We need a first camera drone for our toy range: a small folding quadcopter for teenagers and beginners that goes in a school bag. We sell it under our own brand and have it made under contract, about 200,000 a year. It sits at the cheap end of the shelf, so cost comes before nearly everything else. It should look like a little sports car, with a lit nose so you can see which way it faces.

Folded, with the rotors still on, it has to go into a 190 x 95 x 65 mm case. Keep it under 150 g ready to fly. I want ten minutes of hover on a charge, indoors or outside on a calm day, and it should hold its height and its place over the floor by itself. The picture is 720p, sent to a phone over WiFi, and the user points the camera by hand anywhere from level to straight down. It flies from our 2.4 GHz handset, out to about 80 m. It charges from any USB port with the micro-USB lead we already pack, ideally in an hour. People will fly it into furniture, so a broken blade must be a one-screwdriver job at home. One press on the craft must stop the motors even if the software has hung. The clip-on rotor guards are a separate job, but leave them something to hold on to.

The contract maker is a normal toy and small electronics house: its own toolroom, plastics moulding, presswork, turning, foam and label cutting, painting, board assembly and hand assembly lines. Around it are the usual suppliers of castings, powder metal, rubber, springs, wire parts, motors, cells and fasteners.

---

The case and the hover time pull against each other. Long hover wants large, slow rotors; a 95 mm wide case wants small ones. I start there.

At the 150 g limit each rotor lifts 0.15 x 9.81 / 4 = 0.37 N. Ideal hover power per rotor is T^1.5 / √(2ρA): 1.5 W for a disc 107 mm across, 2.9 W for one of 55 mm. Small rotors straight on the motor shafts would be the cheapest drive, but they would take about half the flight time. I choose 107 mm.

**Arms on two levels**

The arms must reach far enough to keep these discs apart. With front arms of 70 mm, 28.5° forward of square, and rear arms of 65 mm, 22° back, the rotors stand 163 mm apart across the front and 130 mm fore and aft, which leaves at least 22 mm between neighbouring discs.

The pivots on each side are only 72 mm apart, so folded arms of 70 and 65 mm must pass each other. Side by side at one level, a second 19.4 mm pod on each flank would take the 81 mm folded width to about 120 mm, and the case allows 95. So the front arms lie 21.7 mm above the rear ones, with motor axes at 41 and 19.3 mm from the floor. The folded rear rotors go under the front beams. The rear hub caps top out at 19.3 + 16 = 35.3 mm and the beams' undersides are at 35.8 mm. That is only 0.5 mm, and I come back to it below. The caps' screw heads stand 0.3 mm higher, but they pass nearer the pivots, where the arms' undersides slope up.

The high front arms need legs, 34.5 mm long and moulded with the covers that close the front pods. The tail stands on two short feet of the lower shell. The tilting camera's corner then passes about 6 mm above the floor.

**A large rotor from a cheap motor**

Brushless motors would last longer, but each needs a three-phase driver. Four brushed coreless motors, 8 x 16 mm, need one transistor each, and that suits the price. In hover a rotor takes about 2.6 mN m at 7,900 rpm. The motor gives about 0.75 mN m continuously, so direct drive fails by a factor of more than three. A 10-tooth pinion on a 48-tooth gear gives 4.8:1. At 85 % efficiency the rotor gets 0.75 x 4.8 x 0.85, or about 3 mN m lasting, and 4.5 at the peak.

An upright motor with its shaft is 20 mm tall, 22 mm with the pod's walls. The pod I want is 13.8 mm high. The extra 8 mm would hang into the path of the folded rear blades and raise the front level with it, from 57 mm overall to over 65. So the motor lies along the arm and its pinion drives a crown gear from above. An 8 mm can fits a beam 11 mm wide, and the rotor's wash can cool it through four slots above and six holes below.

Teeth of module 0.3 work 0.65 mm deep, with 0.15 mm clear at both roots. The pinion is nylon and the crown gear acetal, both moulded and running dry. The rotor shaft is stainless steel, 1.5 mm, in two sintered bronze bushes 7.2 mm apart between centres. The gear's hub bears on the lower bush and takes the lift. The shaft's own head and shoulder set the end play at 0.12 mm, so assembly has nothing to adjust.

Each blade hangs on a pin of the hub, 2.5 mm thick for clockwise blades and 3.1 mm for anticlockwise ones, and swings away when it hits something. At 9,900 rpm a 0.46 g blade centred 25 mm out pulls 0.00046 x 0.025 x 1037² = 12.4 N. Even with no help from the cap, that bends the thinner ABS pin to 12.4 x 1.3 / 1.53 = 11 MPa. Its sharp foot may double that to 22, still below the 40 or so at which ABS yields; how it lasts through repeated starts is to be tested. The blades are polypropylene, which bends before it breaks.

Clockwise and anticlockwise blades are mirror images, and wrong ones could flip the craft at someone on take-off. Moulded dots alone wouldn't stop a wrong swap, so each hub refuses the other kind of blade, whichever way up it is. A clockwise blade's 2.7 mm hole doesn't pass the 3.1 mm pin. An anticlockwise blade's hole would pass the 2.5 mm pin, but its eye is 7.4 mm across and the boss of the clockwise hub 5.8 mm. Side by side they need 6.6 mm between centres, and the slack hole gives 6 at most. On two wrong blades the cap stands at least 2.3 mm high, and its screw, which should reach 3.2 mm into the hub, gets only its point in. The hubs with the thick boss go on the arms with two dots.

**Hinges that hold without a latch**

Each arm's root is a barrel on two stub pins, one on the lower shell and one on the canopy, drawn together by a 1.7 x 10 mm screw from below. Those four screws also hold the canopy on. The lower pin is 5.1 mm high, so an arm stands by itself while the rest is fitted. A moulded acetal spring serves each pair of arms and presses a bump into a notch of each barrel; I estimate 35 to 60 mN m of hold. The rotor's reaction acts straight about this hinge, at 4.5 mN m at most; if creep halves the spring's hold, 17 are left. Solid stops meet a push beyond the open or the folded position; a harder push the other way simply folds the arm. A knock at a rear rotor reaches the open stop 65 / 6.3 = 10.3 times as strong, so the stops' strength has still to be worked out.

**Body, power and camera**

The lower shell carries everything. A frame above it forms the battery tunnel and holds the flight board. The pack slides in from the tail on two rails, so a spare can be flown while the first one charges. Its cell is 3.7 V and 0.85 Ah, or 3.1 Wh. Two brass blades, 2.8 x 0.5 mm, carry up to 9.5 A into sockets rated at 10 A. That leaves 5 % on an estimated current, too little to rely on: the contacts' heating at full throttle has to be measured, and a stronger socket chosen if they run hot.

The camera pod turns on two pins. Rubber rings of 1 mm cord in 0.8 mm gaps give the friction, and a tongue on the bracket stops it level and straight down. A second camera looks at the floor to hold position. A pressure sensor inside a foam frame holds height, shielded from the draught inside the body. The aerial for the handset's signal and the WiFi aerial are 31 mm wires, a quarter wave at 2.4 GHz, and the WiFi one lies in the empty tail away from the boards.

Each motor's two leads run inside its arm and leave through a window in the barrel with a loose loop. The light's plug has three poles so that it cannot be swapped with a motor's.

**Making and building it**

At 200,000 a year the shells, arms and covers are injection moulded ABS with walls of 1.05 to 1.3 mm. I keep nearly all of them to a straight pull: the arms are troughs open below, closed by screwed covers. Only the camera bracket, the nose lens and the battery tray need slides. Clear parts are polycarbonate. The foam pads are die cut.

Each arm is finished first as a unit: bushes, motor, shaft, gear, hub, covers, blades. The camera unit and the belly cover go under the lower shell. Then the arms drop on their pins, followed by springs, frame, flight board, lens and canopy, and last the four pivot screws and the battery.

**Against the brief**

- Case, 190 x 95 x 65 mm: met. With blades straight fore and aft it measures 168.5 x 81.3 x 57.3 mm; hinge play, one arm up and another down, can add 3 mm of height.
- Under 150 g: met by calculation, at 132 g.
- Ten minutes: to be tested. 3.1 Wh / 17 W is 11 minutes from a completely used cell, so there is little in hand. Landing with a tenth left makes it 10; if the test falls short, the pack needs a larger cell.
- Holding height and place: to be tested.
- 720p over WiFi: provided by the chosen module; the link is to be tested.
- Camera from level to straight down: met, 90° between stops; whether the rings hold it in between against vibration is to be tested.
- 80 m of control: to be tested.
- Micro-USB: met. One hour: missed. At 0.3 A a charge would take 0.85 / 0.3, nearly three hours, so the charger takes 0.5 A, the most that every USB port gives; 0.85 / 0.5 is still 1.7 hours, so will the buyer take about two? The charger pauses when the cell's thermistor reads 45 °C; whether the pack stays cooler than that is to be tested.
- Blade change: met, one screw per rotor.
- Stop button: each press resets the controller in hardware and the motor transistors switch off; to be tested.
- Guards: met, with a lug on each pod and two pegs beneath it.
- Sports-car look and lit nose: met in form, with headlamps, a ribbed lens and a light board behind it.
- Knocks: to be tested.
- Low cost: not costed.

Some weak spots stay open. The hinges have 0.14 mm of play over 7 mm, which is 1.4 mm at a front rotor and 1.3 mm at a rear one, so a rear hub cap may brush a front beam while folding. The front arms must go up before release; the case leaves 65 - 60.3 = 4.7 mm for that. The rear arms must fold first, with the rotors straightened. Thrust at full throttle is about 1.5 times the weight on a fresh cell, and I estimate 1.3 at mid charge: for calm air only. What is left for steering near the end of the charge has to be worked out from the cell's sag. A blocked motor would draw 6 A and heat its ABS cradle, so the firmware holds it to 3 A and stops all four motors after 0.2 s at that limit. As firmware can hang, each motor also needs, before release, a cut-off in hardware that acts before the cradle softens, at part throttle too. That need is missed, and the model doesn't have the cut-offs. At a third of full throttle a blocked motor draws about 6 / 3 = 2 A, less than a sound one's 2.2 A at full throttle, so neither the firmware's limit nor a fuse would notice it. The cut-off must feel the motor's heat; its switching temperature, its place against the can and its leads have to be worked out. One wrong blade beside a right one leaves the hub cap askew, where its screw may still catch; whether a strong hand can force one on is to be tested before release. Brushes and dry gears will wear; a life test must show how soon.

design.py (build123d, millimetres) builds the pieces and their assembly, and ends with product, the parts list, where each made piece names the folder of its shop programs. Its other words: bodies: what moves as one, the first standing still; joins: how the copies of a body hold; joints: a tree, each at 0 in the pose drawn; after: joints that move first; holds_by: the pair that keeps a setting, or hand, or load; flexible: thin and springy; stops: copies that meet at the end of a range; couples: gears, screws, belts and cables; followers: pushed along until they touch; cables: drawn only; order: each copy with the way it comes from, and how far; show: about six seconds of the product at work; comes_out: pulls right out; limbs: a latch, tab or flap that bends as part of its piece; yearly: how many are made in a year; spec: the ratings, loads, sizes and flows of such a product; drives: what moves each axis; tools: tool points with their payload; balances: it walks, flies, swims or balances. Part 1 of 3:

FILE: design.py
"""V88 folding camera quadcopter. The nose points to -y, the craft's left side to +x."""

import functools
import math
from bisect import bisect

from build123d import *


# ---- Mouldings
WALL, THIN, ROOF_WALL = 1.2, 1.05, 1.3  # shells; arms and small cases; canopy
DRAFT, RIB_DRAFT = 1.0, 0.6
SEAM = 0.1  # between shells that only meet for the eye
PLAY = 0.2  # on the diameter of moulded running fits
SEAT_T = 1  # under a sunk screw head
LEAD = 0.3  # lead-in chamfers

# ---- Tapping screws for plastics: thread, length, pilot, clearance, counterbore, boss
SMALL = dict(d=1.4, length=4, pilot=1.1, clear=1.7, sink=3.1, boss=3.2)
LARGE = dict(d=1.7, length=6, pilot=1.35, clear=2.0, sink=3.7, boss=3.8)
LONG = {**LARGE, "length": 10}

# ---- Skeleton (left side): pivot, height of the motor axis, length to the rotor, heading when open and when folded, lever of the open stop, core hole behind it
PIVOT_X = 20
FRONT = dict(y=-30.5, z=41, length=70, open=-28.5, folded=81, stop=7.4, core=2)
REAR = dict(y=41.5, z=19.3, length=65, open=22, folded=-81, stop=6.3, core=1.3)
TILT_Y, TILT_Z, TILT_RANGE = -51.3, 18.2, 90

CORNERS = {
    "front left": dict(arm=FRONT, side=1, hand=-1, hub=67, folds=(28, 22)),
    "front right": dict(arm=FRONT, side=-1, hand=1, hub=-22, folds=(-52.5, -83)),
    "rear left": dict(arm=REAR, side=1, hand=1, hub=22, folds=(-26, -34)),
    "rear right": dict(arm=REAR, side=-1, hand=-1, hub=72, folds=(73, 10)),
}

# ---- Arm: x runs from the pivot to the rotor, z = 0 on the motor axis
ARM_TOP, ARM_RIM, ARM_HALF, NECK_HALF = 5.1, -5.2, 5.5, 4.7
ROOT_TOP, ROOT_BOTTOM, ROOT_R, ROOT_TUBE_R = 4, -3, 5.5, 3.4
PIVOT_D, PIVOT_PLAY = 4.8, 0.14
ROOT_END, ROOT_RAMP = 12, 15
FLARE_START = -24  # from the rotor
NECK_ROWS = [(0, NECK_HALF, ROOT_TOP, 1.6), (ROOT_END, NECK_HALF, ROOT_TOP, 1.6), (16, 5, ARM_TOP, 1.8), (21, ARM_HALF, ARM_TOP, 2)]  # x, half width, top, edge radius
FLARE_ROWS = [(FLARE_START, ARM_HALF, ARM_TOP, 2), (-19.2, 5.65, ARM_TOP, 2.1), (-14.4, 6.3, ARM_TOP, 2.6), (-9.6, 7.5, ARM_TOP, 3.6), (-4.8, 8.4, ARM_TOP, 4.8), (0, 8.6, ARM_TOP, 5.4)]
POD_R, POD_TOP, POD_BOTTOM = 9.7, 7.3, -6.5
POD = [(0, ARM_RIM), (POD_R, ARM_RIM), (9.6, 0), (9.1, 0.4), (9, POD_TOP, 3.2), (0, POD_TOP)]
POD_ROOM = [(0, ARM_RIM - 1), (8.65, ARM_RIM - 1), (8.55, -0.6), (8.05, -0.2), (7.95, POD_TOP - THIN, 2.2), (0, POD_TOP - THIN)]
POD_BLEND = [(-13.4, 3.6, ARM_TOP - 0.1, 2), (-10, 4.4, 5.7, 2.6), (-6, 5.2, POD_TOP - 0.15, 3.4)]  # the ramp from the beam up to the pod, rows as for the neck
EAR_X, EAR_R, EAR_FLANK, EAR_ROOT, EAR_SEAT, EAR_TOP = 10.2, 2.3, 33, 7.6, -4, 0.3  # screw ear at the pod's outer end; its flanks run out into the pod
EAR_PILOT = 3.4
LUG_X, LUG_D, LUG_TOP = 9.2, 2.6, 3.2  # takes the clip of a propeller guard
ARM_VENTS = [(x, y) for x in (-22.5, -17.5) for y in (-1.7, 1.7)]
ARM_VENT = (3.6, 1.1)
HAND_DOTS, DOT_D, DOT_DEPTH = {1: (0,), -1: (-0.9, 0.9)}, 1, 0.25  # match blades to arms: one dot anticlockwise, two clockwise
ARM_DOT_X = 4.5  # from the rotor
LEAD_WINDOW_HALF, LEAD_WINDOW_TOP = 3.6, 0
NOTCH_D, NOTCH_DEPTH, NOTCH_FLOOR, NOTCH_LEAD = 2, 0.5, -0.1, 0.75
NOTCH_RAMP = 25  # slope of the flank that pushes the detent's leg toward its root; a steep one would wedge it
COVER_T, COVER_GAP = 1.05, 0.15
COVER_END, COVER_SCREW_X, COVER_SEAT, UNDERCOVER_SCREW_X = -33, -30, -2.9, 24
UNDERCOVER_END = COVER_END - 0.5  # leaves room for its gate mark
COVER_VENTS, COVER_VENT_D = [(x, y) for x in (-24.6, -21.5, -18.4) for y in (-1.7, 1.7)], 2
GUARD_PEGS, GUARD_PEG_D, GUARD_PEG_H = [(-3, -5.7), (-3, 5.7)], 2.6, 1.5
LEG_OFFSET = 1.7  # toward the nose
LEG_TOP, LEG_FOOT, LEG_PLUG = (4.1, 3.8, 5.2), (3.4, 1.9, 2.8), 3  # centre along the arm and half axes; solid length of the tip

# ---- Rotor drive
MOTOR_D, MOTOR_L, MOTOR_FACE = 8, 16, -9.8  # coreless motor 816
MOTOR_SHAFT_D, MOTOR_SHAFT_L = 1, 4
CRADLES, CRADLE_T, CRADLE_SQUEEZE = (-25, -12), 1.2, 0.03
MOTOR_PAD, MOTOR_PAD_X, MOTOR_PAD_R, COVER_RIB_TOP = (4, 4.6, 2), -13, 0.8, -2.6  # the foam is squeezed by 28 %
MOTOR_AIR = 0.5  # round the can, for the rotor's wash on its way from the upper vents to the lower
MODULE, PRESSURE_ANGLE, BACKLASH = 0.3, 20, 0.1
PINION_TEETH, PINION_SHIFT, PINION_TIP_R, PINION_ROOT_R, PINION_UNDERCUT, PINION_L, PINION_PRESS = 10, 0.2, 1.85, 1.05, 0.03, 3, 0.05
PINION_GAP = MOTOR_SHAFT_L - PINION_L  # pressed on until it is flush with the shaft's end
CROWN_TEETH, CROWN_RADII, CROWN_TIPS, CROWN_ROOT = 48, (7.2, 8.2), (-1.2, -1.28), -2  # 0.65 of working depth, 0.15 clear at both roots
CROWN_WEB, CROWN_BOTTOM, CROWN_HUB_D, CROWN_HUB_BOTTOM = -2.4, -3.3, 3.8, -4.7
CROWN_HOLES, CROWN_HOLE_D, CROWN_HOLE_R = 6, 2.6, 4.5
RATIO = CROWN_TEETH / PINION_TEETH
SHAFT_D, SHAFT_END_D, SHAFT_HEAD_D, SHAFT_TOP, SHAFT_PRESS = 1.5, 1.1, 2.8, 10.6, 0.02  # the knurls stand 0.08 over the end and the head
BUSH_D, BUSH_L, BUSH_PLAY, BUSH_PRESS = 4.6, 2, 0.04, 0.06
TOWER_D, TOWER_BORE, TOWER_BOTTOM, BUSH_TOP = 6.8, 2.6, -1.9, POD_TOP
END_PLAY, OIL_FILM = 0.1, 0.02  # the rotor stands as in flight, lifted against the lower bush; the shaft's head and shoulder set its end play

# ---- Propeller, on the arm's z
HUB_NECK_D, HUB_FOOT, HUB_PLATE, HUB_CAP, HUB_TOP = 4.7, 7.6, (10.5, 11.7), 14.3, 16
HUB_L, HUB_W, HUB_SCREW_SEAT = 18, 7.4, 15.1
BLADE_PIVOT, BLADE_PIN_TIP_D, BLADE_PIN_IN, BLADE_EYE_T, BLADE_Z = 5.6, 2.5, 0.8, 2.4, 13
# By hand, so that a hub refuses the other kind of blade: one has too small a hole for the pin, the other too large an eye to pass the boss
BLADE_PIN_D, BLADE_EYE_D, HUB_BOSS_D = {1: 3.1, -1: 2.5}, {1: 7.4, -1: 4.8}, {1: 3.2, -1: 5.8}
BLADE_RANGE = {1: (-109, 123), -1: (-104, 104)}  # the thick boss ends the swing sooner
BLADE_TAIL, BLADE_DOT_X = 0.3, 6  # thickness of the trailing edge; the dots, from the pin
AEROFOIL = [(0.03, 0.44), (0.12, 0.8), (0.3, 1), (0.55, 0.98), (0.8, 0.82), (0.92, 0.52), (1, 0)]  # share of the chord from the nose, and share of the thickness over the tail's
# x from the pin, leading edge y and z, trailing edge y and z, camber, thickness
BLADE_ROWS = [(1.8, 2.3, 0, -2.3, 0, 0, 2), (4.2, 3.2, 0.3, -3.2, -0.3, 0, 1.7), (7, 5.2, 0.9, -6, -2.1, 0.4, 1.35), (11, 6.2, 1.2, -8, -3.6, 0.7, 1.2),
              (18, 6, 1, -7.8, -3.3, 0.7, 1.1), (30, 4.8, 0.3, -5.6, -2.5, 0.5, 1.05), (42, 3.5, -0.4, -3.7, -1.9, 0.3, 0.95), (48, 2.6, -0.7, -2.9, -1.7, 0.2, 0.85)]

# ---- Body: half outlines in plan (x, y, corner radius), and levels
BODY_HALF, TAIL_Y, TUB_FRONT = 17, 53, -34.5
WAIST_Z, FLOOR_Z, BELLY_Z, CHIN_Z = 24.9, 12.4, 20.5, 25.8
LIP_Z, LENS_BOTTOM, LENS_TOP, LENS_END = 35.5, 37.4, 41.3, -43.5
NOSE = (24.6, -59.7, 25)
CANOPY_PLAN = [NOSE, (26.2, -14.5, 2.5), (BODY_HALF, -2.5, 3), (BODY_HALF, TAIL_Y, 4)]
TRAY_PLAN = [NOSE, (25.85, -24.5, 4), (15, -20.5, 0)]
TUB_PLAN = [(BODY_HALF, TUB_FRONT, 2.5), (BODY_HALF, TAIL_Y, 4)]
SHOULDER_PLAN = [(13, 22, 0), (26.2, 36.5, 3), (26.2, 45.5, 3), (23, 51.2, 3), (13, 52.4, 0)]
SHOULDER_SLOPE = ((26.2, 26.6), (BODY_HALF, 31.6))
HINGE_PLAN = [(13, 30, 0), (26.2, 36.5, 3), (26.2, 45.5, 3), (23, 51.2, 3), (13, 52.4, 0)]  # under the rear arm
CHIN_Y, BELLY_REAR = -29.5, 1
TUB_SIDE = [(-45, 60), (-45, CHIN_Z), (CHIN_Y - 0.3, CHIN_Z), (CHIN_Y, BELLY_Z), (BELLY_REAR, BELLY_Z), (BELLY_REAR + 0.5, FLOOR_Z), (65, FLOOR_Z), (65, 60)]
SIDE_SEAM = ((0.6, WAIST_Z), (-1, 46.35))  # where the canopy's skirt begins
POCKET_FRONT, POCKET_LOW, POCKET_HIGH, POCKET_REAR = -38.9, 45.4, 46.35, -18.5
REAR_POCKET = (30, 48.6)
# y, crown, crease x and z, foot of the flank x and z
ROOF_ROWS = [(-61, 40.2, 4, 40, 12, 37.5), (-58.5, 43, 7, 42.4, 16, 38), (-56.5, 44.4, 9, 43.8, 19, 38.5), (-54, 45.5, 10.7, 44.9, 21, 38.8), (-50, 47, 12.3, 46.3, 23.8, 39.2),
             (-45, 48.4, 14, 47.8, 26.3, 40), (-38.5, 49.6, 16.3, 49.2, 28, 41.8), (-30, 50.5, 18.7, 49.9, 29.5, 43), (-20, 51, 21, 50.2, 30, 43.5), (-12, 51.1, 19, 50.5, 29.5, 44),
             (-3, 50.9, 15.5, 50.4, 25, 44.5), (10, 50.2, 14.5, 49.6, 21, 44.5), (25, 48.6, 14.3, 47.9, 20, 43.3), (38, 46.6, 14.3, 45.8, 20, 41.3), (55, 43.3, 14.3, 42.3, 20, 38)]
FLANK_BULGE = 0.1
PANEL_DEPTH, SPOILER_H = 0.3, 0.9
HOOD_FLUTE = [(6.6, -45.3, 0.5), (8.6, -45, 0.5), (18.6, -20, 0.3), (17.4, -19, 0.3)]
HOOD_SEAM = [(6.4, -53.2, 12), (11.7, -49.3, 0), (11.3, -48.8, 0), (6.2, -52.5, 11.4)]  # across the nose, from lamp to lamp
SIDE_SCOOP = [(15.3, 3, 0.5), (20, 1, 0), (20, 31, 0), (14.9, 27, 0.5)]
SPOILER_PLAN = [(2.6, 15, 1), (3.6, 29.5, 1), (13.6, 35.5, 1), (13.6, 42, 1.5), (4, 40, 0)]
LAMP_PLAN = [(12.6, -49.8, 0.3), (19.5, -44.7, 0.6), (19.6, -46.6, 1), (12.2, -53.7, 0.3), (13, -54.8, 0.3), (20.9, -47.3, 1), (23.2, -39.2, 0.3), (13.6, -45.8, 0.6)]
LAMP_SEAT, LAMP_SLOPE = (17.5, -44.6, 44.85), (-0.41, 0.42)  # the floor of a lamp's recess: a point, and its rise along x and y
LAMP_PEG_D, LAMP_PEG_END = 1.6, 42.2  # passes through the floor there and leads the nose light in
LAMP_BED = [(11.3, -58), (27, -52), (27, -38), (23.3, -38), (12.9, -45.2), (11.3, -50)]  # thickens the canopy under the recess
LIP_BEVEL = (0.6, 0.9)  # under the nose: wide and high
LENS_RIBS, LENS_RIB_PITCH, LENS_RIB_LEAN, LENS_RIB_DEPTH = 45, 1.3, 38, 0.2
STUB_H, PAD_D = 5.1, 7  # pivot pins; each holds its arm upright until the canopy is on
STOP_PEGS, STOP_POST_D, STOP_PEG_D, STOP_PEG_H = ((18.2, -38.5, 42.3), (20.2, 49, WAIST_Z - SEAM)), 3.4, 2.7, 2  # the canopy steadies the front and rear open stops by these
BUMPER = (21, 23.5)  # from the pivot: where a folded arm meets the body
FOOT_AT, FOOT_TOP, FOOT_TIP = (14, 36), (3, 7), (2.2, 3.4)
RAIL_X, RAIL_T = 7.5, 1.5
FLOOR_VENT_W, FLOOR_VENT_PITCH, FLOOR_VENT_SPANS = 1.3, 2.6, ((6, 24), (32, 49))
WIRE_PORT, WIFI_PORT = (0, -26, 7, 3), (-3.9, -5.3, 4.4, 9.4)  # x, y, width, length
WIFI_AT, WIFI_L, WIFI_D, WIFI_CLIPS = (-3.9, 12, 15.6), 31, 1.2, (24.9, 31)  # the bared quarter wave in its sleeve, in the empty tail; y of its clips

# ---- Detent springs
DETENT_L, DETENT_T, DETENT_H, DETENT_BUMP_H, DETENT_Z = 11, 1.6, 5.2, 3.4, 0.5
DETENT_LEG_X, DETENT_BUMP_D, DETENT_PRELOAD = 14.25, 1.9, 0.55  # drawn free; seated, each leg presses with 3.7 N and holds 35 to 60 mN m
DETENT_SCREW, DETENT_PEG, DETENT_TAB, PEG_D = (0, -2.8), (4, -2.8), -5, 1.3
DETENT_RIB = 7  # long; braces the screw's boss against the push along the legs

# ---- Power button and switch
BUTTON_Y, BUTTON, BUTTON_TOP, BUTTON_FLANGE, BUTTON_FLOAT, BUTTON_TRAVEL = 3, (11.4, 7), 51, 47.8, 0.4, 0.2
BUTTON_TAB, BUTTON_PEGS, BUTTON_PEG_D = (4, 12.5, THIN), [(-2.7, -14.6), (2.7, -14.6)], 1.6  # its springy tab: width, root from the button's axis, thickness
SWITCH, PLUNGER_D, PLUNGER_H = (4.2, 3.2, 1.8), 1.8, 0.7  # PTS810

# ---- Battery, middle frame and boards
PACK_HALF, PACK_NOSE, PACK_NECK, PACK_END, PACK_HEAD_HALF = 13.5, -12.8, 53.4, 61, 14.6
PACK_BOTTOM, PACK_SPLIT, PACK_TOP, PACK_PLAY, PACK_WALL = 25.3, 31.3, 37.3, 0.3, 1.15
PACK_PLAN = [(PACK_HALF, PACK_NOSE, 1.5), (PACK_HALF, PACK_NECK, 0), (PACK_HEAD_HALF, PACK_NECK, 0), (PACK_HEAD_HALF, PACK_END, 2.5)]
CATCH_HALF, CATCH_ROOT, CATCH_END, CATCH_Z, CATCH_SILL, CATCH_BARB, CATCH_T, CATCH_SWING = 5, 36, 58.2, 21.3, 21.1, 20.3, 1.5, 5
CATCH_PLAY, CATCH_TAPER = 0.35, 0.3  # the gap over the catch narrows toward its root, above and below
CELL, CELL_Y = (24, 45, 9), 29.5  # the case leaves it 9 % to swell
THERMISTOR, THERMISTOR_AT = (2, 6, 0.5), (9, 13)  # a film type, taped on the cell
FRAME_Z, FRAME_END, SHELF_HALF, SHELF_FRONT, SHELF_SCREWS = 23.5, 50, 11.5, -23, [(-9, -18.5), (9, -18.5)]
FRAME_PORT_HALF, FRAME_WINDOWS = 6.5, ((19, 30), (34, 45))
FRAME_REST, FRAME_NIP = 2, 0.04  # its tail lies this far on two ribs, which stand proud, so that the canopy clamps it there by its ears
CONTACT_W, CONTACT_T, CONTACT_X, CONTACT_Z, CONTACT_TIP = 2.8, 0.5, 2.8, 30.4, -7.3  # a 2.8 x 0.5 tab to DIN 46244, on edge
CONTACT_Y, CONTACT_POST, CONTACT_TAILS, CONTACT_TAIL, CONTACT_BEVEL = -18.5, 4.2, (-1.1, 1.1), (0.9, 1.7), (0.15, 0.6)
CONTACT_HOLE_D, CONTACT_FLOAT, CONTACT_GUIDE_TOP = 1.15, 0.3, 27  # it floats sideways in the frame's slot
SOCKET_L, SOCKET_H, SOCKET_T, SOCKET_GRIP, SOCKET_MOUTH, SOCKET_FLARE = 4.8, 3.6, 0.35, 0.05, 2, 1.5  # the mouth finds a blade that is 0.75 off
BOARD_T, BOARD_R = 0.8, 1.5
FLIGHT_BOARD, FLIGHT_AT, FLIGHT_HOLES = (27, 48), (0, -3, 41.6), [(x, y) for y in (-4, 20.5) for x in (-11, 11)]
BARO_AT, FOAM, FOAM_WINDOW, FOAM_R, FOAM_SQUEEZE = (0, 17.5), (12, 10, 3), (6, 4), 0.8, 0.9
VIDEO_BOARD, VIDEO_AT, VIDEO_HOLES = (21.6, 33), (0, -17.3, 13.8), [(-8.4, -4), (8.4, -4)]
PACK_BOARD, PACK_BOARD_AT, PACK_BOARD_HOLES = (24.4, 16.4), (0, -3.3, 27.6), [(-10, -6), (10, -6)]
USB_Y, USB_W = 1.2, 8.4  # micro-USB B receptacle, along the pack's board
CHARGE_LAMP, CHARGE_WINDOW_D = (6, 6.6), 1.5
LIGHT_BOARD, LIGHT_AT, LIGHT_T = (23, 7), (0, -49.5, 40.2), 1

# ---- Camera bracket, belly cover and pod
BRACKET_FRONT, BRACKET_BOTTOM, COVER_BOTTOM, BELLY_RIM = -36.5, 9.7, 7.5, 0.7
BRACKET_PLAN = [(BODY_HALF, BRACKET_FRONT, 2), (BODY_HALF, BELLY_REAR - SEAM, 2)]
BRACKET_BOSSES = [(x, y) for y in (-21.2, -2.8) for x in (-13.4, 13.4)]
CHEEK_R, CHEEK_IN, CHEEK_OUT, CHEEK_UNDER = 6.3, 18.2, 19.6, 13
CHEEK_PLAN = [(CHEEK_IN, -60), (CHEEK_OUT, -60), (CHEEK_OUT, -43), (16.4, -27), (16.4, -35.3), (CHEEK_IN, -43.2)]
CAP_D, CAP_T, CAP_SPIGOT_D, TILT_PIN_D, TILT_PLAY = 9.6, 1.2, 5.9, 3.6, 0.15
RING_BORE, RING_CORD, GLAND_D, GLAND_W, GLAND_COLLAR = 3.5, 1, 5.2, 1.25, 0.4  # the rings are squeezed by 20 % between pin and drum
TONGUE_HALF, TONGUE_REACH, TONGUE_FREE, FLEX_SILL = 5.5, 7.4, 2.6, 13.4
BELLY_VENT_PITCH, BELLY_VENT, BELLY_VENT_Y = 2.6, (1.3, 11), -8.5
BELLY_SIDE_VENTS, BELLY_SIDE_VENT = (-16, -12, -8), (1.3, 2.8)
FLOW_Y = -22  # downward camera
CAMERA_SECTION = [(10.6, -7.9, 3.8), (11.6, 7.9, 3.8)]  # x and z at the seam
CAMERA_FRONT, CAMERA_TAIL, CAMERA_DRAFT, FACE_T, FACE_RIM = 8.8, 11, 4, 1.2, 1
DRUM_R, DRUM_END, DRUM_WALL = 7.4, 17.4, 2.5
DIMPLE_AT, DIMPLE = (15, 3.2), (2.2, 4.4)
LENS_X, LENS_WELL_D, LENS_HOLE_D = -4.7, 5.6, 3
CAMERA_BASE, CAMERA_BASE_T, CAMERA_BARREL_D, CAMERA_BARREL_L = 8, 2.6, 6, 2.2
CAMERA_PEGS, FLEX_X, FLEX_SLOT = [(6, 3), (-12.1, -2.5)], -2.8, (6.4, 1.2)

# ---- Where the leads meet the boards, in each board's own x and y; a socket's third number is its turn
FLIGHT_SOCKETS = {"front left": (9.9, -20.5, 0), "front right": (-9.9, -20.5, 0), "rear left": (10.1, -9, 90), "rear right": (-10.1, -9, 270), "light": (4.1, -20.5, 0), "video": (-2.9, -20.5, 0)}
AERIAL_AT, AERIAL_D = (7.6, 22.3), 0.5
AERIAL = [(0, 0, 0), (0, 0, 2.4), (0, 29.2, -0.4)]  # a quarter wave at 2.4 GHz
FRONT_SOCKET, FLOW_SOCKET, VIDEO_MODULE, LINK_HOLES = (FLEX_X, -13.4), (5.9, -11.4), (0, 7.9), [(x, -7.2) for x in (-2.7, -0.9, 0.9, 2.7)]
WIFI_SOCKET = (-4.5, 6.1)  # U.FL, on the module
PLUG_PITCH, PLUG_DEPTH, PLUG_H, PLUG_WALL = 1.2, 4.5, 1.55, 0.55  # Molex Pico-EZmate plugs and sockets
LIGHT_HOLES, CELL_HOLES, THERMISTOR_HOLES = [(-4.8, 0.9), (-4.8, -0.9)], [(2.8, 6.4), (-7.6, 6.4)], [(0.2, 6.9), (-1.4, 6.9)]


# ---------------------------------------------------------------- sketches and features
def tan(degrees):
    return math.tan(math.radians(degrees))


def polar(r, degrees):
    return r * math.cos(math.radians(degrees)), r * math.sin(math.radians(degrees))


def whole(half):
    """The closed outline of which half is the +x side."""
    return [*half, *((-p[0], *p[1:]) for p in reversed(half))]


def sided(points, side):
    return [(side * p[0], *p[1:]) for p in points]


def rect(x0, x1, y0, y1, r=0):
    return [(x0, y0, r), (x1, y0, r), (x1, y1, r), (x0, y1, r)]


def around(x, y, w, h, r=0):
    return rect(x - w / 2, x + w / 2, y - h / 2, y + h / 2, r)


def outline(points, inset=0.0):
    """A sketch through corners (u, v) or (u, v, radius), moved in by inset."""
    spots = [Vector(p[0], p[1]) for p in points]
    turn = math.copysign(1, sum(a.cross(b).Z for a, b in zip(spots, spots[1:] + spots[:1])))
    corners = []
    for k, (spot, given) in enumerate(zip(spots, points)):
        a, b = (spot - spots[k - 1]).normalized(), (spots[(k + 1) % len(spots)] - spot).normalized()
        spot += Vector(-a.Y - b.Y, a.X + b.X) * (turn * inset / (1 + a.dot(b)))
        if len(given) < 3 or not given[2]:
            corners.append([spot])
            continue
        r, half = max(given[2] - inset * math.copysign(1, turn * a.cross(b).Z), 0.15), math.acos(a.dot(b)) / 2
        corners.append([spot - a * r * math.tan(half), spot + (b - a).normalized() * r * (1 / math.cos(half) - 1), spot + b * r * math.tan(half)])
    edges = []
    for corner, following in zip(corners, corners[1:] + corners[:1]):
        if len(corner) == 3:
            edges.append(Edge.make_three_point_arc(*corner))
        if (following[0] - corner[-1]).length > 1e-6:
            edges.append(Edge.make_line(corner[-1], following[0]))
    return Face(Wire(edges))


def pad(points, z0, z1, inset=0.0, draft=DRAFT, on=Plane.XY, mode=Mode.ADD):
    """An outline drawn out from z0 to z1, narrowing by its draft on the way."""
    first = on.offset(z0) * outline(points, inset)
    if not draft:
        return extrude(first, z1 - z0, dir=on.z_dir, mode=mode)
    return loft([first, on.offset(z1) * outline(points, inset + abs(z1 - z0) * tan(draft))], ruled=True, mode=mode)


def across(points, half=40, inset=0.0, mode=Mode.ADD):
    """A side outline (y, z) drawn straight through along x."""
    return pad(points, -half, half, inset, 0, Plane.YZ, mode)


def turned(profile, spots=((0, 0),), on=Plane.XY, mode=Mode.ADD):
    """A profile (r, z) turned about the plane's normal at each spot."""
    with BuildPart(mode=Mode.PRIVATE) as one:
        revolve(Plane.XZ * outline(profile), Axis.Z)
    add([on.location * Pos(*spot) * one.part.solid() for spot in spots], mode=mode)


def boss(spots, d, z0, z1, draft=RIB_DRAFT, lead=0.0, on=Plane.XY, mode=Mode.ADD):
    """Round bosses that are d across at their free end z1 and thicken toward z0."""
    way, r = math.copysign(1, z1 - z0), d / 2
    tip = [(r, z1 - way * lead), (r - lead, z1)] if lead else [(r, z1)]
    turned([(0, z0), (r + (abs(z1 - z0) - lead) * tan(draft), z0), *tip, (0, z1)], spots, on, mode)


def bore(spots, d, z0, z1, lead=0.0, draft=0.0, on=Plane.XY, mode=Mode.SUBTRACT):
    """Holes from the mouth z0, where they are d across, to z1."""
    way, r = math.copysign(1, z1 - z0), d / 2
    mouth = [(r + lead, z0), (r, z0 + way * lead)] if lead else [(r, z0)]
    turned([(0, z0), *mouth, (r - (abs(z1 - z0) - lead) * tan(draft), z1), (0, z1)], spots, on, mode)


def sunk(spots, screw, z0, seat, z1):
    """Counterbores from z0 to the head's seat, and clearance holes on to z1."""
    turned([(0, z0), (screw["sink"] / 2, z0), (screw["sink"] / 2, seat), (screw["clear"] / 2, seat), (screw["clear"] / 2, z1), (0, z1)], spots, mode=Mode.SUBTRACT)


def slots(spots, w, h, z0, z1, on=Plane.XY, mode=Mode.SUBTRACT):
    """Round-ended slots, w by h."""
    extrude([on.offset(z0) * outline(around(x, y, w, h, min(w, h) / 2)) for x, y in spots], z1 - z0, dir=on.z_dir, mode=mode)


def evenly(rows, count):
    """Rows at even steps, on curves through the given rows that never overshoot them."""
    steps = [math.dist(a, b) for a, b in zip(rows, rows[1:])]
    rates = [[(v - u) / h for u, v in zip(a, b)] for a, b, h in zip(rows, rows[1:], steps)]
    slopes = [rates[0], *([2 * p * q / (p + q) if p * q > 0 else 0 for p, q in zip(a, b)] for a, b in zip(rates, rates[1:])), rates[-1]]
    starts, out = [sum(steps[:k]) for k in range(len(steps))], []
    for i in range(count):
        s = i * sum(steps) / (count - 1)
        k = bisect(starts, s) - 1
        t, h = (s - starts[k]) / steps[k], steps[k]
        out.append([(1 + 2 * t) * (1 - t) ** 2 * a + t * (1 - t) ** 2 * h * p + t * t * (3 - 2 * t) * b + t * t * (t - 1) * h * q
                    for a, b, p, q in zip(rows[k], rows[k + 1], slopes[k], slopes[k + 1])])
    return out


# ---------------------------------------------------------------- places that follow from the skeleton
def pivots(arm):
    return [(side * PIVOT_X, arm["y"]) for side in (1, -1)]


def detent_place(arm):
    return 0, arm["y"] - DETENT_L, arm["z"] + DETENT_Z


def stop_side(arm, end):
    """The side of the left arm, 1 or -1 along its own y, that meets a stop at that end of its travel."""
    return math.copysign(1, arm[end] - arm["folded" if end == "open" else "open"])


def beside(arm, end, points):
    """Spots in plan, each given along the left arm and out toward its stop at that end of its travel."""
    (c, s), way = polar(1, arm[end]), stop_side(arm, end)
    return [(PIVOT_X + along * c - way * out * s, arm["y"] + along * s + way * out * c) for along, out in points]


def shifted(spots, at):
    return [(at[0] + x, at[1] + y) for x, y in spots]


def from_socket(name, across_it, inward):
    """A spot on the flight board, measured from one of its sockets; the leads leave the other way."""
    x, y, turn = FLIGHT_SOCKETS[name]
    c, s = polar(1, turn)
    return round(x + across_it * c - inward * s, 3), round(y + across_it * s + inward * c, 3)


# ---------------------------------------------------------------- body
@functools.cache
def roof(depth):
    """All that lies under the canopy's top, depth below its skin: a crowned bonnet, a crease, and a rounded flank each side."""
    rows, sections = evenly(ROOF_ROWS, 30), []
    for k, (y, crown, xs, zs, xe, ze) in enumerate(rows):
        a, b = rows[max(k - 1, 0)], rows[min(k + 1, len(rows) - 1)]
        drop = depth * math.hypot(1, (b[1] - a[1]) / (b[0] - a[0]))
        crease, foot = Vector(xs, y, zs), Vector(xe, y, ze)
        out = Vector(zs - ze, 0, xe - xs)
        waist = (crease + foot) / 2 + out * FLANK_BULGE - out.normalized() * drop
        crease, foot = crease - Vector(0.15 * drop, 0, drop), foot - (out.normalized() + Vector(0.3, 0, -0.3)).normalized() * drop
        sill = Vector(foot.X + 8, y, WAIST_Z - 8)
        flip = lambda p: Vector(-p.X, p.Y, p.Z)
        sections.append(Face(Wire([
            Edge.make_spline([flip(crease), Vector(0, y, crown - drop), crease], parameters=[0, 0.5, 1]), Edge.make_spline([crease, waist, foot], parameters=[0, 0.5, 1]),
            Edge.make_line(foot, sill), Edge.make_line(sill, flip(sill)), Edge.make_line(flip(sill), flip(foot)),
            Edge.make_spline([flip(foot), flip(waist), flip(crease)], parameters=[0, 0.5, 1])])))
    with BuildPart() as top:
        loft(sections)
    return top.part


@functools.cache
def canopy_body(depth):
    """The canopy as a solid, depth below its skin, with the shoulders over the rear arms."""
    low = WAIST_Z - (1 + depth) * bool(depth)
    (x0, z0), (x1, z1) = SHOULDER_SLOPE
    slope = (z1 - z0) / (x0 - x1)
    with BuildPart() as shoulder:
        pad(whole(SHOULDER_PLAN), low, 40, depth - (WAIST_Z - low) * tan(DRAFT))
        pad(whole([(x0 + 4, low - 3), (x0 + 4, z0 - 4 * slope), (x1 - 3, z1 + 3 * slope)]), -60, 0, depth, 0, Plane.XZ, Mode.INTERSECT)
    with BuildPart() as body:
        pad(whole(CANOPY_PLAN), low, 55, depth - (WAIST_Z - low) * tan(DRAFT))
        add(roof(depth), mode=Mode.INTERSECT)
        add(shoulder.part)
    return body.part


# The canopy's lower edge from the side: over the lens, down to the lip, over the front arm, and down to the waist
CANOPY_EDGE = [(-70, 10), (-70, LENS_TOP), (LENS_END - 0.3, LENS_TOP), (LENS_END, LENS_BOTTOM + SEAM), (POCKET_FRONT - 0.5, LENS_BOTTOM + SEAM), (POCKET_FRONT, POCKET_LOW),
               (POCKET_REAR - 3, POCKET_LOW), (POCKET_REAR, POCKET_HIGH), SIDE_SEAM[1], SIDE_SEAM[0], (SIDE_SEAM[0][0] + 1, 10)]
BATTERY_MOUTH = whole([(PACK_HALF + PACK_PLAY + 0.9, WAIST_Z - 4), (PACK_HALF + PACK_PLAY - 0.05, PACK_TOP + PACK_PLAY, 0.6)])


def lamp_seat(side):
    return Plane(sided([LAMP_SEAT], side)[0], z_dir=(-side * LAMP_SLOPE[0], -LAMP_SLOPE[1], 1))


def over_seat(plan, side, depth=0.0, inset=0.0):
    """An upright prism on a lamp's seat, or depth below it."""
    with BuildPart() as prism:
        pad(sided(plan, side), 34, 56, inset, 0)
        split(bisect_by=lamp_seat(side).offset(-depth), keep=Keep.TOP)
    return prism.part


def make_canopy():
    posts = ((FRONT, FRONT["z"] + ROOT_TOP + END_PLAY, 4.8), (REAR, FRAME_Z + WALL, 6))  # the arms' upper pins: shoulder, depth of the pilot hole
    with BuildPart() as inside:
        for (arm, shoulder, _), (x, y, z) in zip(posts, STOP_PEGS):
            boss(pivots(arm), PAD_D - 0.8, 53, shoulder)
            boss(whole([(x, y)]), STOP_PEG_D + 2.2, 53, z + SEAM)  # sockets for the stops' pegs, tied to the pins
            for side in (1, -1):
                pad(sided([(PIVOT_X - 0.9, arm["y"]), (PIVOT_X + 0.9, arm["y"]), (x + 0.9, y), (x - 0.9, y)], side), 53, shoulder + 0.4, draft=RIB_DRAFT)
        slots([(0, BUTTON_Y)], BUTTON[0] + 2 * WALL, BUTTON[1] + 2 * WALL, BUTTON_FLANGE + BUTTON_FLOAT, 53, mode=Mode.ADD)
        boss(shifted(BUTTON_PEGS, (0, BUTTON_Y)), BUTTON_PEG_D + 1.2, 53, BUTTON_FLANGE)
        # a collar on the barometer's foam shuts its window, so that air comes only through the open cells
        collar, rim = around(*shifted([BARO_AT], FLIGHT_AT)[0], *FOAM[:2], 3), FLIGHT_AT[2] + BOARD_T + FOAM[2] - FOAM_SQUEEZE
        pad(collar, rim, 53, 1, -RIB_DRAFT)
        pad(collar, rim, 53, 1 + THIN, RIB_DRAFT, mode=Mode.SUBTRACT)
        for side in (1, -1):  # ribs that hold the light board down
            pad(around(side * 9, LIGHT_AT[1] - LIGHT_T / 2, 1.1, 3), 50, LIGHT_AT[2] + LIGHT_BOARD[1] / 2 + SEAM, draft=0)
        add(canopy_body(ROOF_WALL / 2), mode=Mode.INTERSECT)
    with BuildPart() as beds:
        add([over_seat(LAMP_BED, side, THIN) for side in (1, -1)])
        add(canopy_body(ROOF_WALL / 2), mode=Mode.INTERSECT)
    with BuildPart() as spoiler:
        pad(whole(SPOILER_PLAN), 44, 53, -0.3, 5)
        add(roof(-SPOILER_H), mode=Mode.INTERSECT)
    with BuildPart() as panels:
        for side in (1, -1):
            for plan in (HOOD_FLUTE, SIDE_SCOOP):
                pad(sided(plan, side), 42, 53, draft=0)
        pad(whole(HOOD_SEAM), 42, 53, draft=0)
        add(roof(PANEL_DEPTH), mode=Mode.SUBTRACT)
    with BuildPart() as canopy:
        add(canopy_body(0))
        add(panels.part, mode=Mode.SUBTRACT)
        add(spoiler.part)
        add(canopy_body(ROOF_WALL), mode=Mode.SUBTRACT)
        add(beds.part)
        across(CANOPY_EDGE, mode=Mode.SUBTRACT)
        pad(BATTERY_MOUTH, -60, -48, draft=0, on=Plane.XZ, mode=Mode.SUBTRACT)
        add(inside.part)
        slots([(0, BUTTON_Y)], BUTTON[0] + PLAY, BUTTON[1] + PLAY, BUTTON_FLANGE, 53)
        boss(shifted(BUTTON_PEGS, (0, BUTTON_Y)), BUTTON_PEG_D, BUTTON_FLANGE, BUTTON_FLANGE - BUTTON_TAB[2] - LEAD, draft=0, lead=LEAD)
        add([over_seat(LAMP_PLAN, side) for side in (1, -1)], mode=Mode.SUBTRACT)
        bore(whole([LAMP_SEAT[:2]]), LAMP_PEG_D + PLAY, LAMP_SEAT[2] - 3, LAMP_SEAT[2] + 1)
        for arm, shoulder, depth in posts:
            tip = arm["z"] + ROOT_BOTTOM - END_PLAY + STUB_H
            boss(pivots(arm), PIVOT_D - PIVOT_PLAY - 0.03, shoulder, tip, lead=LEAD)
            bore(pivots(arm), LARGE["pilot"], tip, tip + depth, LEAD, RIB_DRAFT)
        for (x, y, z), depth in zip(STOP_PEGS, (4, 3)):
            bore(whole([(x, y)]), STOP_PEG_D + PLAY, z + SEAM, z + depth, 0.2, RIB_DRAFT)
    return canopy.part


def headlamp(side):
    with BuildPart() as lamp:
        add(over_seat(LAMP_PLAN, 1, inset=0.06))
        add(roof(0), mode=Mode.INTERSECT)
        boss([LAMP_SEAT[:2]], LAMP_PEG_D, LAMP_SEAT[2] + 0.6, LAMP_PEG_END)
        if side < 0:
            mirror(about=Plane.YZ, mode=Mode.REPLACE)
    return lamp.part


def make_headlamp_left():
    return headlamp(1)


def make_headlamp_right():
    return headlamp(-1)


LENS_FOOT = (WALL + 0.1, WALL + 1.2)  # from the nose's edge: the flange that stands in the lower shell's groove
LENS_GATE = (0, NOSE[1] + sum(LENS_FOOT) / 2)
TRAY_FLOOR = LIP_Z + WALL


def make_nose_lens():
    plan, top = whole(TRAY_PLAN), LENS_TOP - SEAM
    edge = Wire(outline(plan, 0.13).edges().filter_by(lambda e: e.center().Y < NOSE[1] + NOSE[2] / 2))
    groove = outline([(0, LENS_RIB_DEPTH), (-0.8, -LENS_RIB_DEPTH), (0.8, -LENS_RIB_DEPTH)])
    with BuildPart() as lens:
        pad(plan, LENS_BOTTOM, top, 0.1)
        pad(plan, LENS_BOTTOM, TRAY_FLOOR, LENS_FOOT[0], 0)
        pad(plan, top + 1, TRAY_FLOOR - 1, LENS_FOOT[1] - 0.1, mode=Mode.SUBTRACT)
        across([(LENS_END - 0.35, TRAY_FLOOR - 2), (LENS_END - 0.3, LENS_BOTTOM), (LENS_END - 0.55, top + 1), (0, top + 1), (0, TRAY_FLOOR - 2)], mode=Mode.SUBTRACT)
        places = []
        for k in range(LENS_RIBS):
            t = 0.5 + (k - (LENS_RIBS - 1) / 2) * LENS_RIB_PITCH / edge.length
            along = edge % t * math.copysign(1, (edge % t).X)
            places.append(Plane(edge @ t + Vector(0, 0, (LENS_BOTTOM + top) / 2), x_dir=along, z_dir=(0, 0, 1)).location * Rot(0, LENS_RIB_LEAN, 0))
        add([place * Solid.extrude(Pos(0, 0, -1.7) * groove, (0, 0, 3.4)) for place in places], mode=Mode.SUBTRACT)
    return lens.part


def make_power_button():
    """About its own axis; z as in the craft. It hangs in the canopy by its tab."""
    (width, root, t), (x, y) = BUTTON_TAB, BUTTON_PEGS[1]
    stem_end = FLIGHT_AT[2] + BOARD_T + SWITCH[2] + PLUNGER_H
    with BuildPart() as button:
        pad(around(0, 0, *BUTTON, BUTTON[1] / 2), BUTTON_FLANGE, BUTTON_TOP, draft=RIB_DRAFT)
        chamfer(button.edges().group_by(Axis.Z)[-1], LEAD)
        slots([(0, 0)], BUTTON[0] + 2, BUTTON[1] + 2, BUTTON_FLANGE - t, BUTTON_FLANGE, mode=Mode.ADD)
        pad(whole([(width / 2, 0), (width / 2, -root, 0.8), (x + 2.1, -root, 1), (x + 2.1, 2 * y + root, 1)]), BUTTON_FLANGE - t, BUTTON_FLANGE, draft=0)
        bore(BUTTON_PEGS, BUTTON_PEG_D + 0.1, BUTTON_FLANGE - t, BUTTON_FLANGE)
        pad(around(0, 0, *BUTTON, BUTTON[1] / 2), BUTTON_FLANGE - t, BUTTON_TOP - THIN, 1, mode=Mode.SUBTRACT)
        boss([(0, 0)], PLUNGER_D + 0.2, BUTTON_TOP - THIN, stem_end)
    return button.part


@functools.cache
def tub_body(depth):
    """The lower shell as a solid, depth below its skin: the tub, the nose tray and the brackets under the rear arms."""
    rise = bool(depth) * 3
    with BuildPart() as body:
        pad(whole(TUB_PLAN), LIP_Z + 3, FLOOR_Z - 1, depth - (LIP_Z + 3 - WAIST_Z) * tan(DRAFT))
        across(TUB_SIDE, inset=depth, mode=Mode.INTERSECT)
        across(rect(-45, 65, LENS_BOTTOM + rise, 60), mode=Mode.SUBTRACT)
        pad(whole(TRAY_PLAN), LIP_Z + (depth or LIP_BEVEL[1]), LENS_BOTTOM + rise, depth, 0)
        if not depth:
            pad(whole(TRAY_PLAN), LIP_Z + LIP_BEVEL[1], LIP_Z, draft=math.degrees(math.atan2(*LIP_BEVEL)))
        pad(whole(HINGE_PLAN), WAIST_Z + 1, FLOOR_Z + depth, depth - tan(DRAFT))
    return body.part


# The lower shell's upper edge from the side, behind the nose tray
SHELL_EDGE = [(POCKET_REAR - 1.5, 50), (POCKET_REAR - 1.5, LIP_Z), (SIDE_SEAM[0][0] - 0.9, LIP_Z), (SIDE_SEAM[0][0] - SEAM, WAIST_Z - SEAM), (REAR_POCKET[0] - 0.5, WAIST_Z - SEAM),
              (REAR_POCKET[0], REAR["z"] + ROOT_BOTTOM - 0.3), (REAR_POCKET[1], REAR["z"] + ROOT_BOTTOM - 0.3), (REAR_POCKET[1] + 0.5, WAIST_Z - SEAM), (70, WAIST_Z - SEAM), (70, 50)]
CATCH_NOTCH = whole([(CATCH_HALF + 0.6, CATCH_SILL), (CATCH_HALF + 1, 30)])
LIGHT_SLOT_X = LIGHT_BOARD[0] / 2 + 0.15
# Along the open arm and out from it: the backs of the front and the rear stop, and the rib from a stop to its pivot
STOP_BACKS = ([(6.9, 6.1), (6.8, 9.6), (5.2, 9.6), (4.6, 8.2), (2.6, 8.8), (2.6, 6.4)], [(5.5, 7.4), (3.6, 8.6), (3, 6.2)])
STOP_TIE = [(1, 2.6), (2.8, 0.6), (5, 5.2), (2.4, 6.8)]
TRAY_DOUBLER = [(16.3, -42.8), (23.3, -42.8), (24.6, -38), (25.1, -27), (16.3, -27)]  # thickens the floor round a front pivot

def make_lower_shell():
    belly_floor, rear_floor = BELLY_Z + WALL, FLOOR_Z + WALL
    with BuildPart() as rails:  # the battery slides on them
        for side in (1, -1):
            pad(around(side * RAIL_X, (PACK_NOSE + 2 + TAIL_Y - 0.6) / 2, RAIL_T, TAIL_Y - 2.6 - PACK_NOSE), FLOOR_Z, PACK_BOTTOM, draft=RIB_DRAFT)
        across(TUB_SIDE, inset=WALL / 2, mode=Mode.INTERSECT)
        _, y, z = detent_place(REAR)
        across([(y + DETENT_TAB - 0.4, z - 0.3), (y + 1.6, z - 0.3), (y + 2, 30), (y + DETENT_TAB - 0.8, 30)], mode=Mode.SUBTRACT)
        across([(TAIL_Y - 1.6, WAIST_Z - SEAM), (TAIL_Y + 1, WAIST_Z - SEAM), (TAIL_Y + 1, 30), (TAIL_Y - 6, 30), (TAIL_Y - 6, PACK_BOTTOM + 0.2)], mode=Mode.SUBTRACT)
    with BuildPart() as groove:  # the rib behind the lens
        pad(whole(TRAY_PLAN), TRAY_FLOOR, LENS_BOTTOM + 0.3, LENS_FOOT[1] + 0.1, 0)
        pad(whole(TRAY_PLAN), TRAY_FLOOR, LENS_BOTTOM + 0.3, LENS_FOOT[1] + 1.1, 0, mode=Mode.SUBTRACT)
        across(rect(LENS_END - 1, 0, 30, 45), mode=Mode.SUBTRACT)
    with BuildPart() as shell:
        add(tub_body(0))
        add(tub_body(WALL), mode=Mode.SUBTRACT)
        across(SHELL_EDGE, mode=Mode.SUBTRACT)
        pad(CATCH_NOTCH, -60, -48, draft=0, on=Plane.XZ, mode=Mode.SUBTRACT)
        add(rails.part)
        add(groove.part)
        for side in (1, -1):
            # the back wall of the front arm's pocket
            pad(sided(rect(BODY_HALF - 1, BODY_HALF + 0.15, POCKET_REAR, SIDE_SEAM[1][0] - 0.1), side), LIP_Z, POCKET_HIGH - SEAM, draft=RIB_DRAFT)
            pad(sided(rect(BODY_HALF - 1.5, BODY_HALF - 0.2, POCKET_REAR, SIDE_SEAM[1][0] - 0.1), side), belly_floor, POCKET_HIGH - SEAM, draft=RIB_DRAFT)
            foot = [Plane.XY.offset(z) * outline(around(side * FOOT_AT[0], FOOT_AT[1], *size, 1)) for z, size in ((FLOOR_Z, FOOT_TOP), (0, FOOT_TIP))]
            loft(foot, ruled=True)
            pad(sided(TRAY_DOUBLER, side), TRAY_FLOOR, LENS_BOTTOM, draft=0)
            # slotted posts for the light board
            pad(sided(rect(LIGHT_SLOT_X - 1.8, LIGHT_SLOT_X + 1, LIGHT_AT[1] - LIGHT_T - 1.1, LIGHT_AT[1] + 1.1), side), TRAY_FLOOR, TRAY_FLOOR + 3, draft=0)
        pad(rect(-LIGHT_SLOT_X, LIGHT_SLOT_X, LIGHT_AT[1] - LIGHT_T - 0.08, LIGHT_AT[1] + 0.08), TRAY_FLOOR, TRAY_FLOOR + 4, draft=0, mode=Mode.SUBTRACT)
        # pivots: a pad and a stub pin for each arm, and its open stop, which is tied to the pad and pegged into the canopy
        for arm, floor, skin, back, (x, y, z) in zip((FRONT, REAR), (TRAY_FLOOR, rear_floor), (LIP_Z, FLOOR_Z), STOP_BACKS, STOP_PEGS):
            seat = arm["z"] + ROOT_BOTTOM - END_PLAY
            face = [(3.6, NECK_HALF - 0.02), (arm["stop"], NECK_HALF - 0.02), (arm["stop"], 5.5)]
            for side in (1, -1):
                pad(sided(beside(arm, "open", face + back), side), floor, z - 0.4, -(seat - floor) * tan(RIB_DRAFT), RIB_DRAFT)
                pad(sided(beside(arm, "open", STOP_TIE), side), floor, seat - 0.2, draft=0)
            boss(whole([(x, y)]), STOP_POST_D, floor, z)
            boss(whole([(x, y)]), STOP_PEG_D, z, z + STOP_PEG_H, draft=0, lead=LEAD)
            boss(pivots(arm), PAD_D, floor - 0.3, seat)
            boss(pivots(arm), PIVOT_D - PIVOT_PLAY - 0.1, seat, seat + STUB_H, lead=LEAD)
            sunk(pivots(arm), LARGE, skin - 1, seat - 0.7, seat)
            bore(pivots(arm), LARGE["clear"] + 0.1, seat + STUB_H, seat - 0.7, draft=RIB_DRAFT)
            x, y, z = detent_place(arm)
            boss(shifted([DETENT_SCREW], (x, y)), SMALL["boss"], floor, z)
            pad(around(*shifted([DETENT_SCREW], (x, y))[0], THIN, DETENT_RIB), floor, z, draft=RIB_DRAFT)
            if arm is REAR:  # the floor is slotted here, so a web ties the boss to the rail that lies clear of the aerial
                pad(around(RAIL_X / 2, y + DETENT_SCREW[1], RAIL_X, WALL), floor, z - 0.5, draft=RIB_DRAFT)
            boss(shifted([DETENT_PEG], (x, y)), PEG_D + 1, floor, z)
            boss(shifted([DETENT_PEG], (x, y)), PEG_D, z, z + WALL, draft=0, lead=0.2)
            bore(shifted([DETENT_SCREW], (x, y)), SMALL["pilot"], z, z - SMALL["length"], lead=0.2)
        bumper = rect(*BUMPER, ARM_HALF + 0.02, ARM_HALF + 1.6)
        for side in (1, -1):  # the folded arms lie against these
            front, rear = (sided(beside(arm, "folded", [p[:2] for p in bumper]), side) for arm in (FRONT, REAR))
            pad(front, LIP_Z - 0.5, LIP_Z + 3.5, draft=RIB_DRAFT)
            pad(rear, WAIST_Z - SEAM, FLOOR_Z, -(WAIST_Z - SEAM - REAR["z"] - ARM_RIM) * tan(DRAFT))
        # seats for the middle frame, holes for the camera bracket and the video lead, vents
        boss(SHELF_SCREWS, SMALL["boss"], belly_floor, FRAME_Z, draft=0)
        bore(SHELF_SCREWS, SMALL["pilot"], FRAME_Z, BELLY_Z - 1, lead=0.2)
        for side in (1, -1):
            pad(sided(rect(FRAME_IN, FRAME_IN + THIN, FRAME_END - FRAME_REST, TAIL_Y - WALL), side), FRAME_Z + FRAME_NIP, rear_floor, draft=-RIB_DRAFT)
        bore(BRACKET_BOSSES, LARGE["clear"], belly_floor, BELLY_Z - 1)
        bore([LENS_GATE], 1.9, LIP_Z - 1, LENS_BOTTOM + 1)  # drains the groove and clears the lens's gate mark
        for port in (WIRE_PORT, WIFI_PORT):
            slots([port[:2]], *port[2:], BELLY_Z - 1, belly_floor + 0.5)
        x, _, z = WIFI_AT
        for y in WIFI_CLIPS:  # forks for the WiFi aerial
            pad(around(x, y, WIFI_D + 2.1, WALL), rear_floor, z + WIFI_D, draft=RIB_DRAFT)
            pad(rect(x - WIFI_D / 2 - 0.02, x + WIFI_D / 2 + 0.02, y - 1, y + 1), z - WIFI_D / 2, z + 2, draft=-3, mode=Mode.SUBTRACT)
        for y0, y1 in FLOOR_VENT_SPANS:
            slots([(k * FLOOR_VENT_PITCH, (y0 + y1) / 2) for k in range(-2, 3)], FLOOR_VENT_W, y1 - y0, FLOOR_Z - 1, rear_floor + 0.5)
    return shell.part


FRAME_IN, FRAME_ROOF = PACK_HALF + PACK_PLAY + 0.15, PACK_TOP + PACK_PLAY
FRAME_TAIL = [(FRAME_END - 0.1, FRAME_Z - 1), (FRAME_END - 1.2, FRAME_ROOF + 3), (70, FRAME_ROOF + 3), (70, FRAME_Z - 1)]  # leans, so that the mould shuts off
DETENT_BAY = rect(FRAME_IN - 1, DETENT_LEG_X + 0.3, REAR["y"] - DETENT_L - 1.5, REAR["y"] + 1.6)  # the wall steps out round the rear detent's legs
DETENT_BAY_TOP = REAR["z"] + DETENT_Z + DETENT_H + 0.3
FRAME_PORT = whole([(FRAME_PORT_HALF, FRAME_Z + WALL), (FRAME_PORT_HALF + 0.8, 45)])


@functools.cache
def tunnel_body(depth):
    """The battery tunnel as a solid, depth below its skin; it is open below and at the tail."""
    low, end = FRAME_Z - 2 * bool(depth), FRAME_END + 5 * bool(depth)
    with BuildPart() as body:
        pad(rect(-FRAME_IN - THIN, FRAME_IN + THIN, PACK_NOSE - THIN - 0.15, end), low, FRAME_ROOF + THIN - depth, depth - (FRAME_Z - low) * tan(RIB_DRAFT), RIB_DRAFT)
    return body.part


def make_middle_frame():
    """The roof and walls of the battery tunnel; it carries the flight board, steadies the contacts, and its ears lie over the rear arms"""
    deck, holes = FRAME_Z + WALL, shifted(FLIGHT_HOLES, FLIGHT_AT)
    with BuildPart() as frame:
        add(tunnel_body(0))
        pad(rect(-SHELF_HALF, SHELF_HALF, SHELF_FRONT, PACK_NOSE - 0.5, 0), FRAME_Z, deck, draft=0)
        for side in (1, -1):
            pad(sided([(FRAME_IN + 0.5, 32), (17, 32), (24.5, 37.5, 2), (24.5, 46.2, 2), (FRAME_IN + 0.5, 46.2)], side), FRAME_Z, deck, draft=0)
            pad(sided(DETENT_BAY, side), FRAME_Z, DETENT_BAY_TOP + 1, -0.95, 0)
        add(tunnel_body(THIN), mode=Mode.SUBTRACT)
        for side in (1, -1):
            pad(sided(DETENT_BAY, side), FRAME_Z, DETENT_BAY_TOP, draft=0, mode=Mode.SUBTRACT)
        across(FRAME_TAIL, mode=Mode.SUBTRACT)
        pad(FRAME_PORT, -CONTACT_TIP - 0.8, -PACK_NOSE + 3, draft=0, on=Plane.XZ, mode=Mode.SUBTRACT)
        for y0, y1 in FRAME_WINDOWS:
            pad(rect(-8, 8, y0, y1, 2), FRAME_ROOF - 1, FRAME_ROOF + 2, draft=0, mode=Mode.SUBTRACT)
        bore(pivots(REAR), PIVOT_D, deck, FRAME_Z, lead=LEAD)
        bore(SHELF_SCREWS, SMALL["clear"], deck, FRAME_Z)
        boss(holes, SMALL["boss"] + 0.3, FRAME_ROOF + THIN, FLIGHT_AT[2], DRAFT)
        boss([(0, BUTTON_Y)], 2.4, FRAME_ROOF + THIN, FLIGHT_AT[2], DRAFT)  # bears the push on the button
        bore(holes, SMALL["pilot"], FLIGHT_AT[2], FRAME_ROOF - 1, lead=0.2)
        for side in (1, -1):  # slots for the contacts' heels take the push and pull of the battery
            slot = around(side * CONTACT_X, CONTACT_Y, CONTACT_T + 2 * CONTACT_FLOAT, CONTACT_POST + 0.1)
            pad(slot, deck, CONTACT_GUIDE_TOP, -WALL - 0.1, RIB_DRAFT)
            pad(slot, FRAME_Z, CONTACT_GUIDE_TOP, draft=-4, mode=Mode.SUBTRACT)
    return frame.part


def contact_outline():
    """The craft's y and z: the post with its heel and two solder tails, and the blade."""
    y0, y1, z0, z1 = CONTACT_Y - CONTACT_POST / 2, CONTACT_Y + CONTACT_POST / 2, CONTACT_Z - CONTACT_W / 2, CONTACT_Z + CONTACT_W / 2
    (w, h), top = CONTACT_TAIL, FLIGHT_AT[2]
    tails = [(CONTACT_Y + y + u, top + v, r) for y in reversed(CONTACT_TAILS) for u, v, r in ((w / 2, 0, 0), (w / 2, h, 0.3), (-w / 2, h, 0.3), (-w / 2, 0, 0))]
    return [(y0, FRAME_Z, 0.6), (y1, FRAME_Z, 0.6), (y1, z0, 0.8), (CONTACT_TIP, z0, 0.8), (CONTACT_TIP, z1, 0.8), (y1, z1, 0.8), (y1, top, 0.25), *tails, (y0, top, 0.25)]


def make_battery_contact():
    """A brass blade that hangs from the flight board and gives sideways to its socket; flat, with the craft's y along x"""
    deep, long = CONTACT_BEVEL
    with BuildPart() as contact:
        pad(contact_outline(), 0, CONTACT_T, draft=0)
        for face, way in ((0, 1), (CONTACT_T, -1)):
            pad([(CONTACT_TIP - long, face), (CONTACT_TIP, face + way * deep), (CONTACT_TIP, face)], -FLIGHT_AT[2], 0, draft=0, on=Plane.XZ, mode=Mode.SUBTRACT)
    return contact.part


def make_detent_spring():
    """An acetal bow whose two legs press their bumps into the notches of a pair of arms"""
    out, t, r = DETENT_LEG_X, DETENT_T, DETENT_BUMP_D / 2
    tip = PIVOT_X - ROOT_R + NOTCH_DEPTH + DETENT_PRELOAD
    half = [(out, -t / 2, 1), (out, DETENT_L + r + 0.2, 0.3), (out - t, DETENT_L + r + 0.2, 1), (out - t, t / 2, 1)]
    with BuildPart() as spring:
        pad(whole(half), 0, DETENT_H, draft=RIB_DRAFT)
        for side in (1, -1):
            pad(sided([(out - 0.5, DETENT_L - r), (tip, DETENT_L - r, r), (tip, DETENT_L + r, r), (out - 0.5, DETENT_L + r)], side), 0, DETENT_BUMP_H, draft=RIB_DRAFT)
        pad(whole([(out - 1, 0), (out - 1, DETENT_SCREW[1], 1), (DETENT_PEG[0] + 2, DETENT_TAB)]), 0, WALL, draft=0)  # stiffens the bow
        bore([DETENT_SCREW], SMALL["clear"], 0, WALL)
        bore([DETENT_PEG], PEG_D + 0.15, 0, WALL)
    return spring.part


# ---------------------------------------------------------------- arms
def beam_section(x, half, top, radius, depth):
    low = ARM_RIM - bool(depth)
    edge = lambda z: half - depth - (z - ARM_RIM) * tan(DRAFT)
    return Plane.YZ.offset(x) * outline(whole([(edge(low), low), (edge(top - depth), top - depth, radius - depth)]))


@functools.cache
def flare(depth):
    """Where the arm widens into its pod, about the rotor axis."""
    with BuildPart() as body:
        loft([beam_section(*row, depth) for row in FLARE_ROWS])
    return body.part


@functools.cache
def arm_body(length, depth):
    """The arm as a solid, depth below its skin: root barrel, beam, flare and pod."""
    low = ROOT_BOTTOM - bool(depth)
    share = depth / THIN
    pod = [(r + (q[0] - r) * share, z + (q[1] - z) * share, *(c - depth for c in rest)) for (r, z, *rest), q in zip(POD, POD_ROOM)]
    with BuildPart() as body:
        loft([beam_section(*row, depth) for row in [*NECK_ROWS, (length + FLARE_START, *FLARE_ROWS[0][1:])]], ruled=True)
        add(Pos(length, 0) * flare(depth))
        turned(pod, [(length, 0)])
        if not depth:
            loft([beam_section(length + x, *row, 0) for x, *row in POD_BLEND], ruled=True)
        boss([(0, 0)], 2 * (ROOT_R - depth) - 0.1, low, ROOT_TOP - depth, draft=DRAFT)
    return body.part


ROOT_RELIEF = [(-10, -10), (-10, ROOT_BOTTOM), (ROOT_END, ROOT_BOTTOM), (ROOT_RAMP, ARM_RIM), (ROOT_RAMP + 1.5, -6.3), (ROOT_RAMP + 1.5, -10)]
LEAD_WINDOW = whole([(LEAD_WINDOW_HALF + 0.3, ROOT_BOTTOM - 1), (LEAD_WINDOW_HALF, LEAD_WINDOW_TOP)])
EAR_TIP = EAR_X + EAR_R / math.sin(math.radians(EAR_FLANK))
EAR_PLAN = [(EAR_ROOT, -(EAR_TIP - EAR_ROOT) * tan(EAR_FLANK), 0), (EAR_TIP, 0, EAR_R), (EAR_ROOT, (EAR_TIP - EAR_ROOT) * tan(EAR_FLANK), 0)]
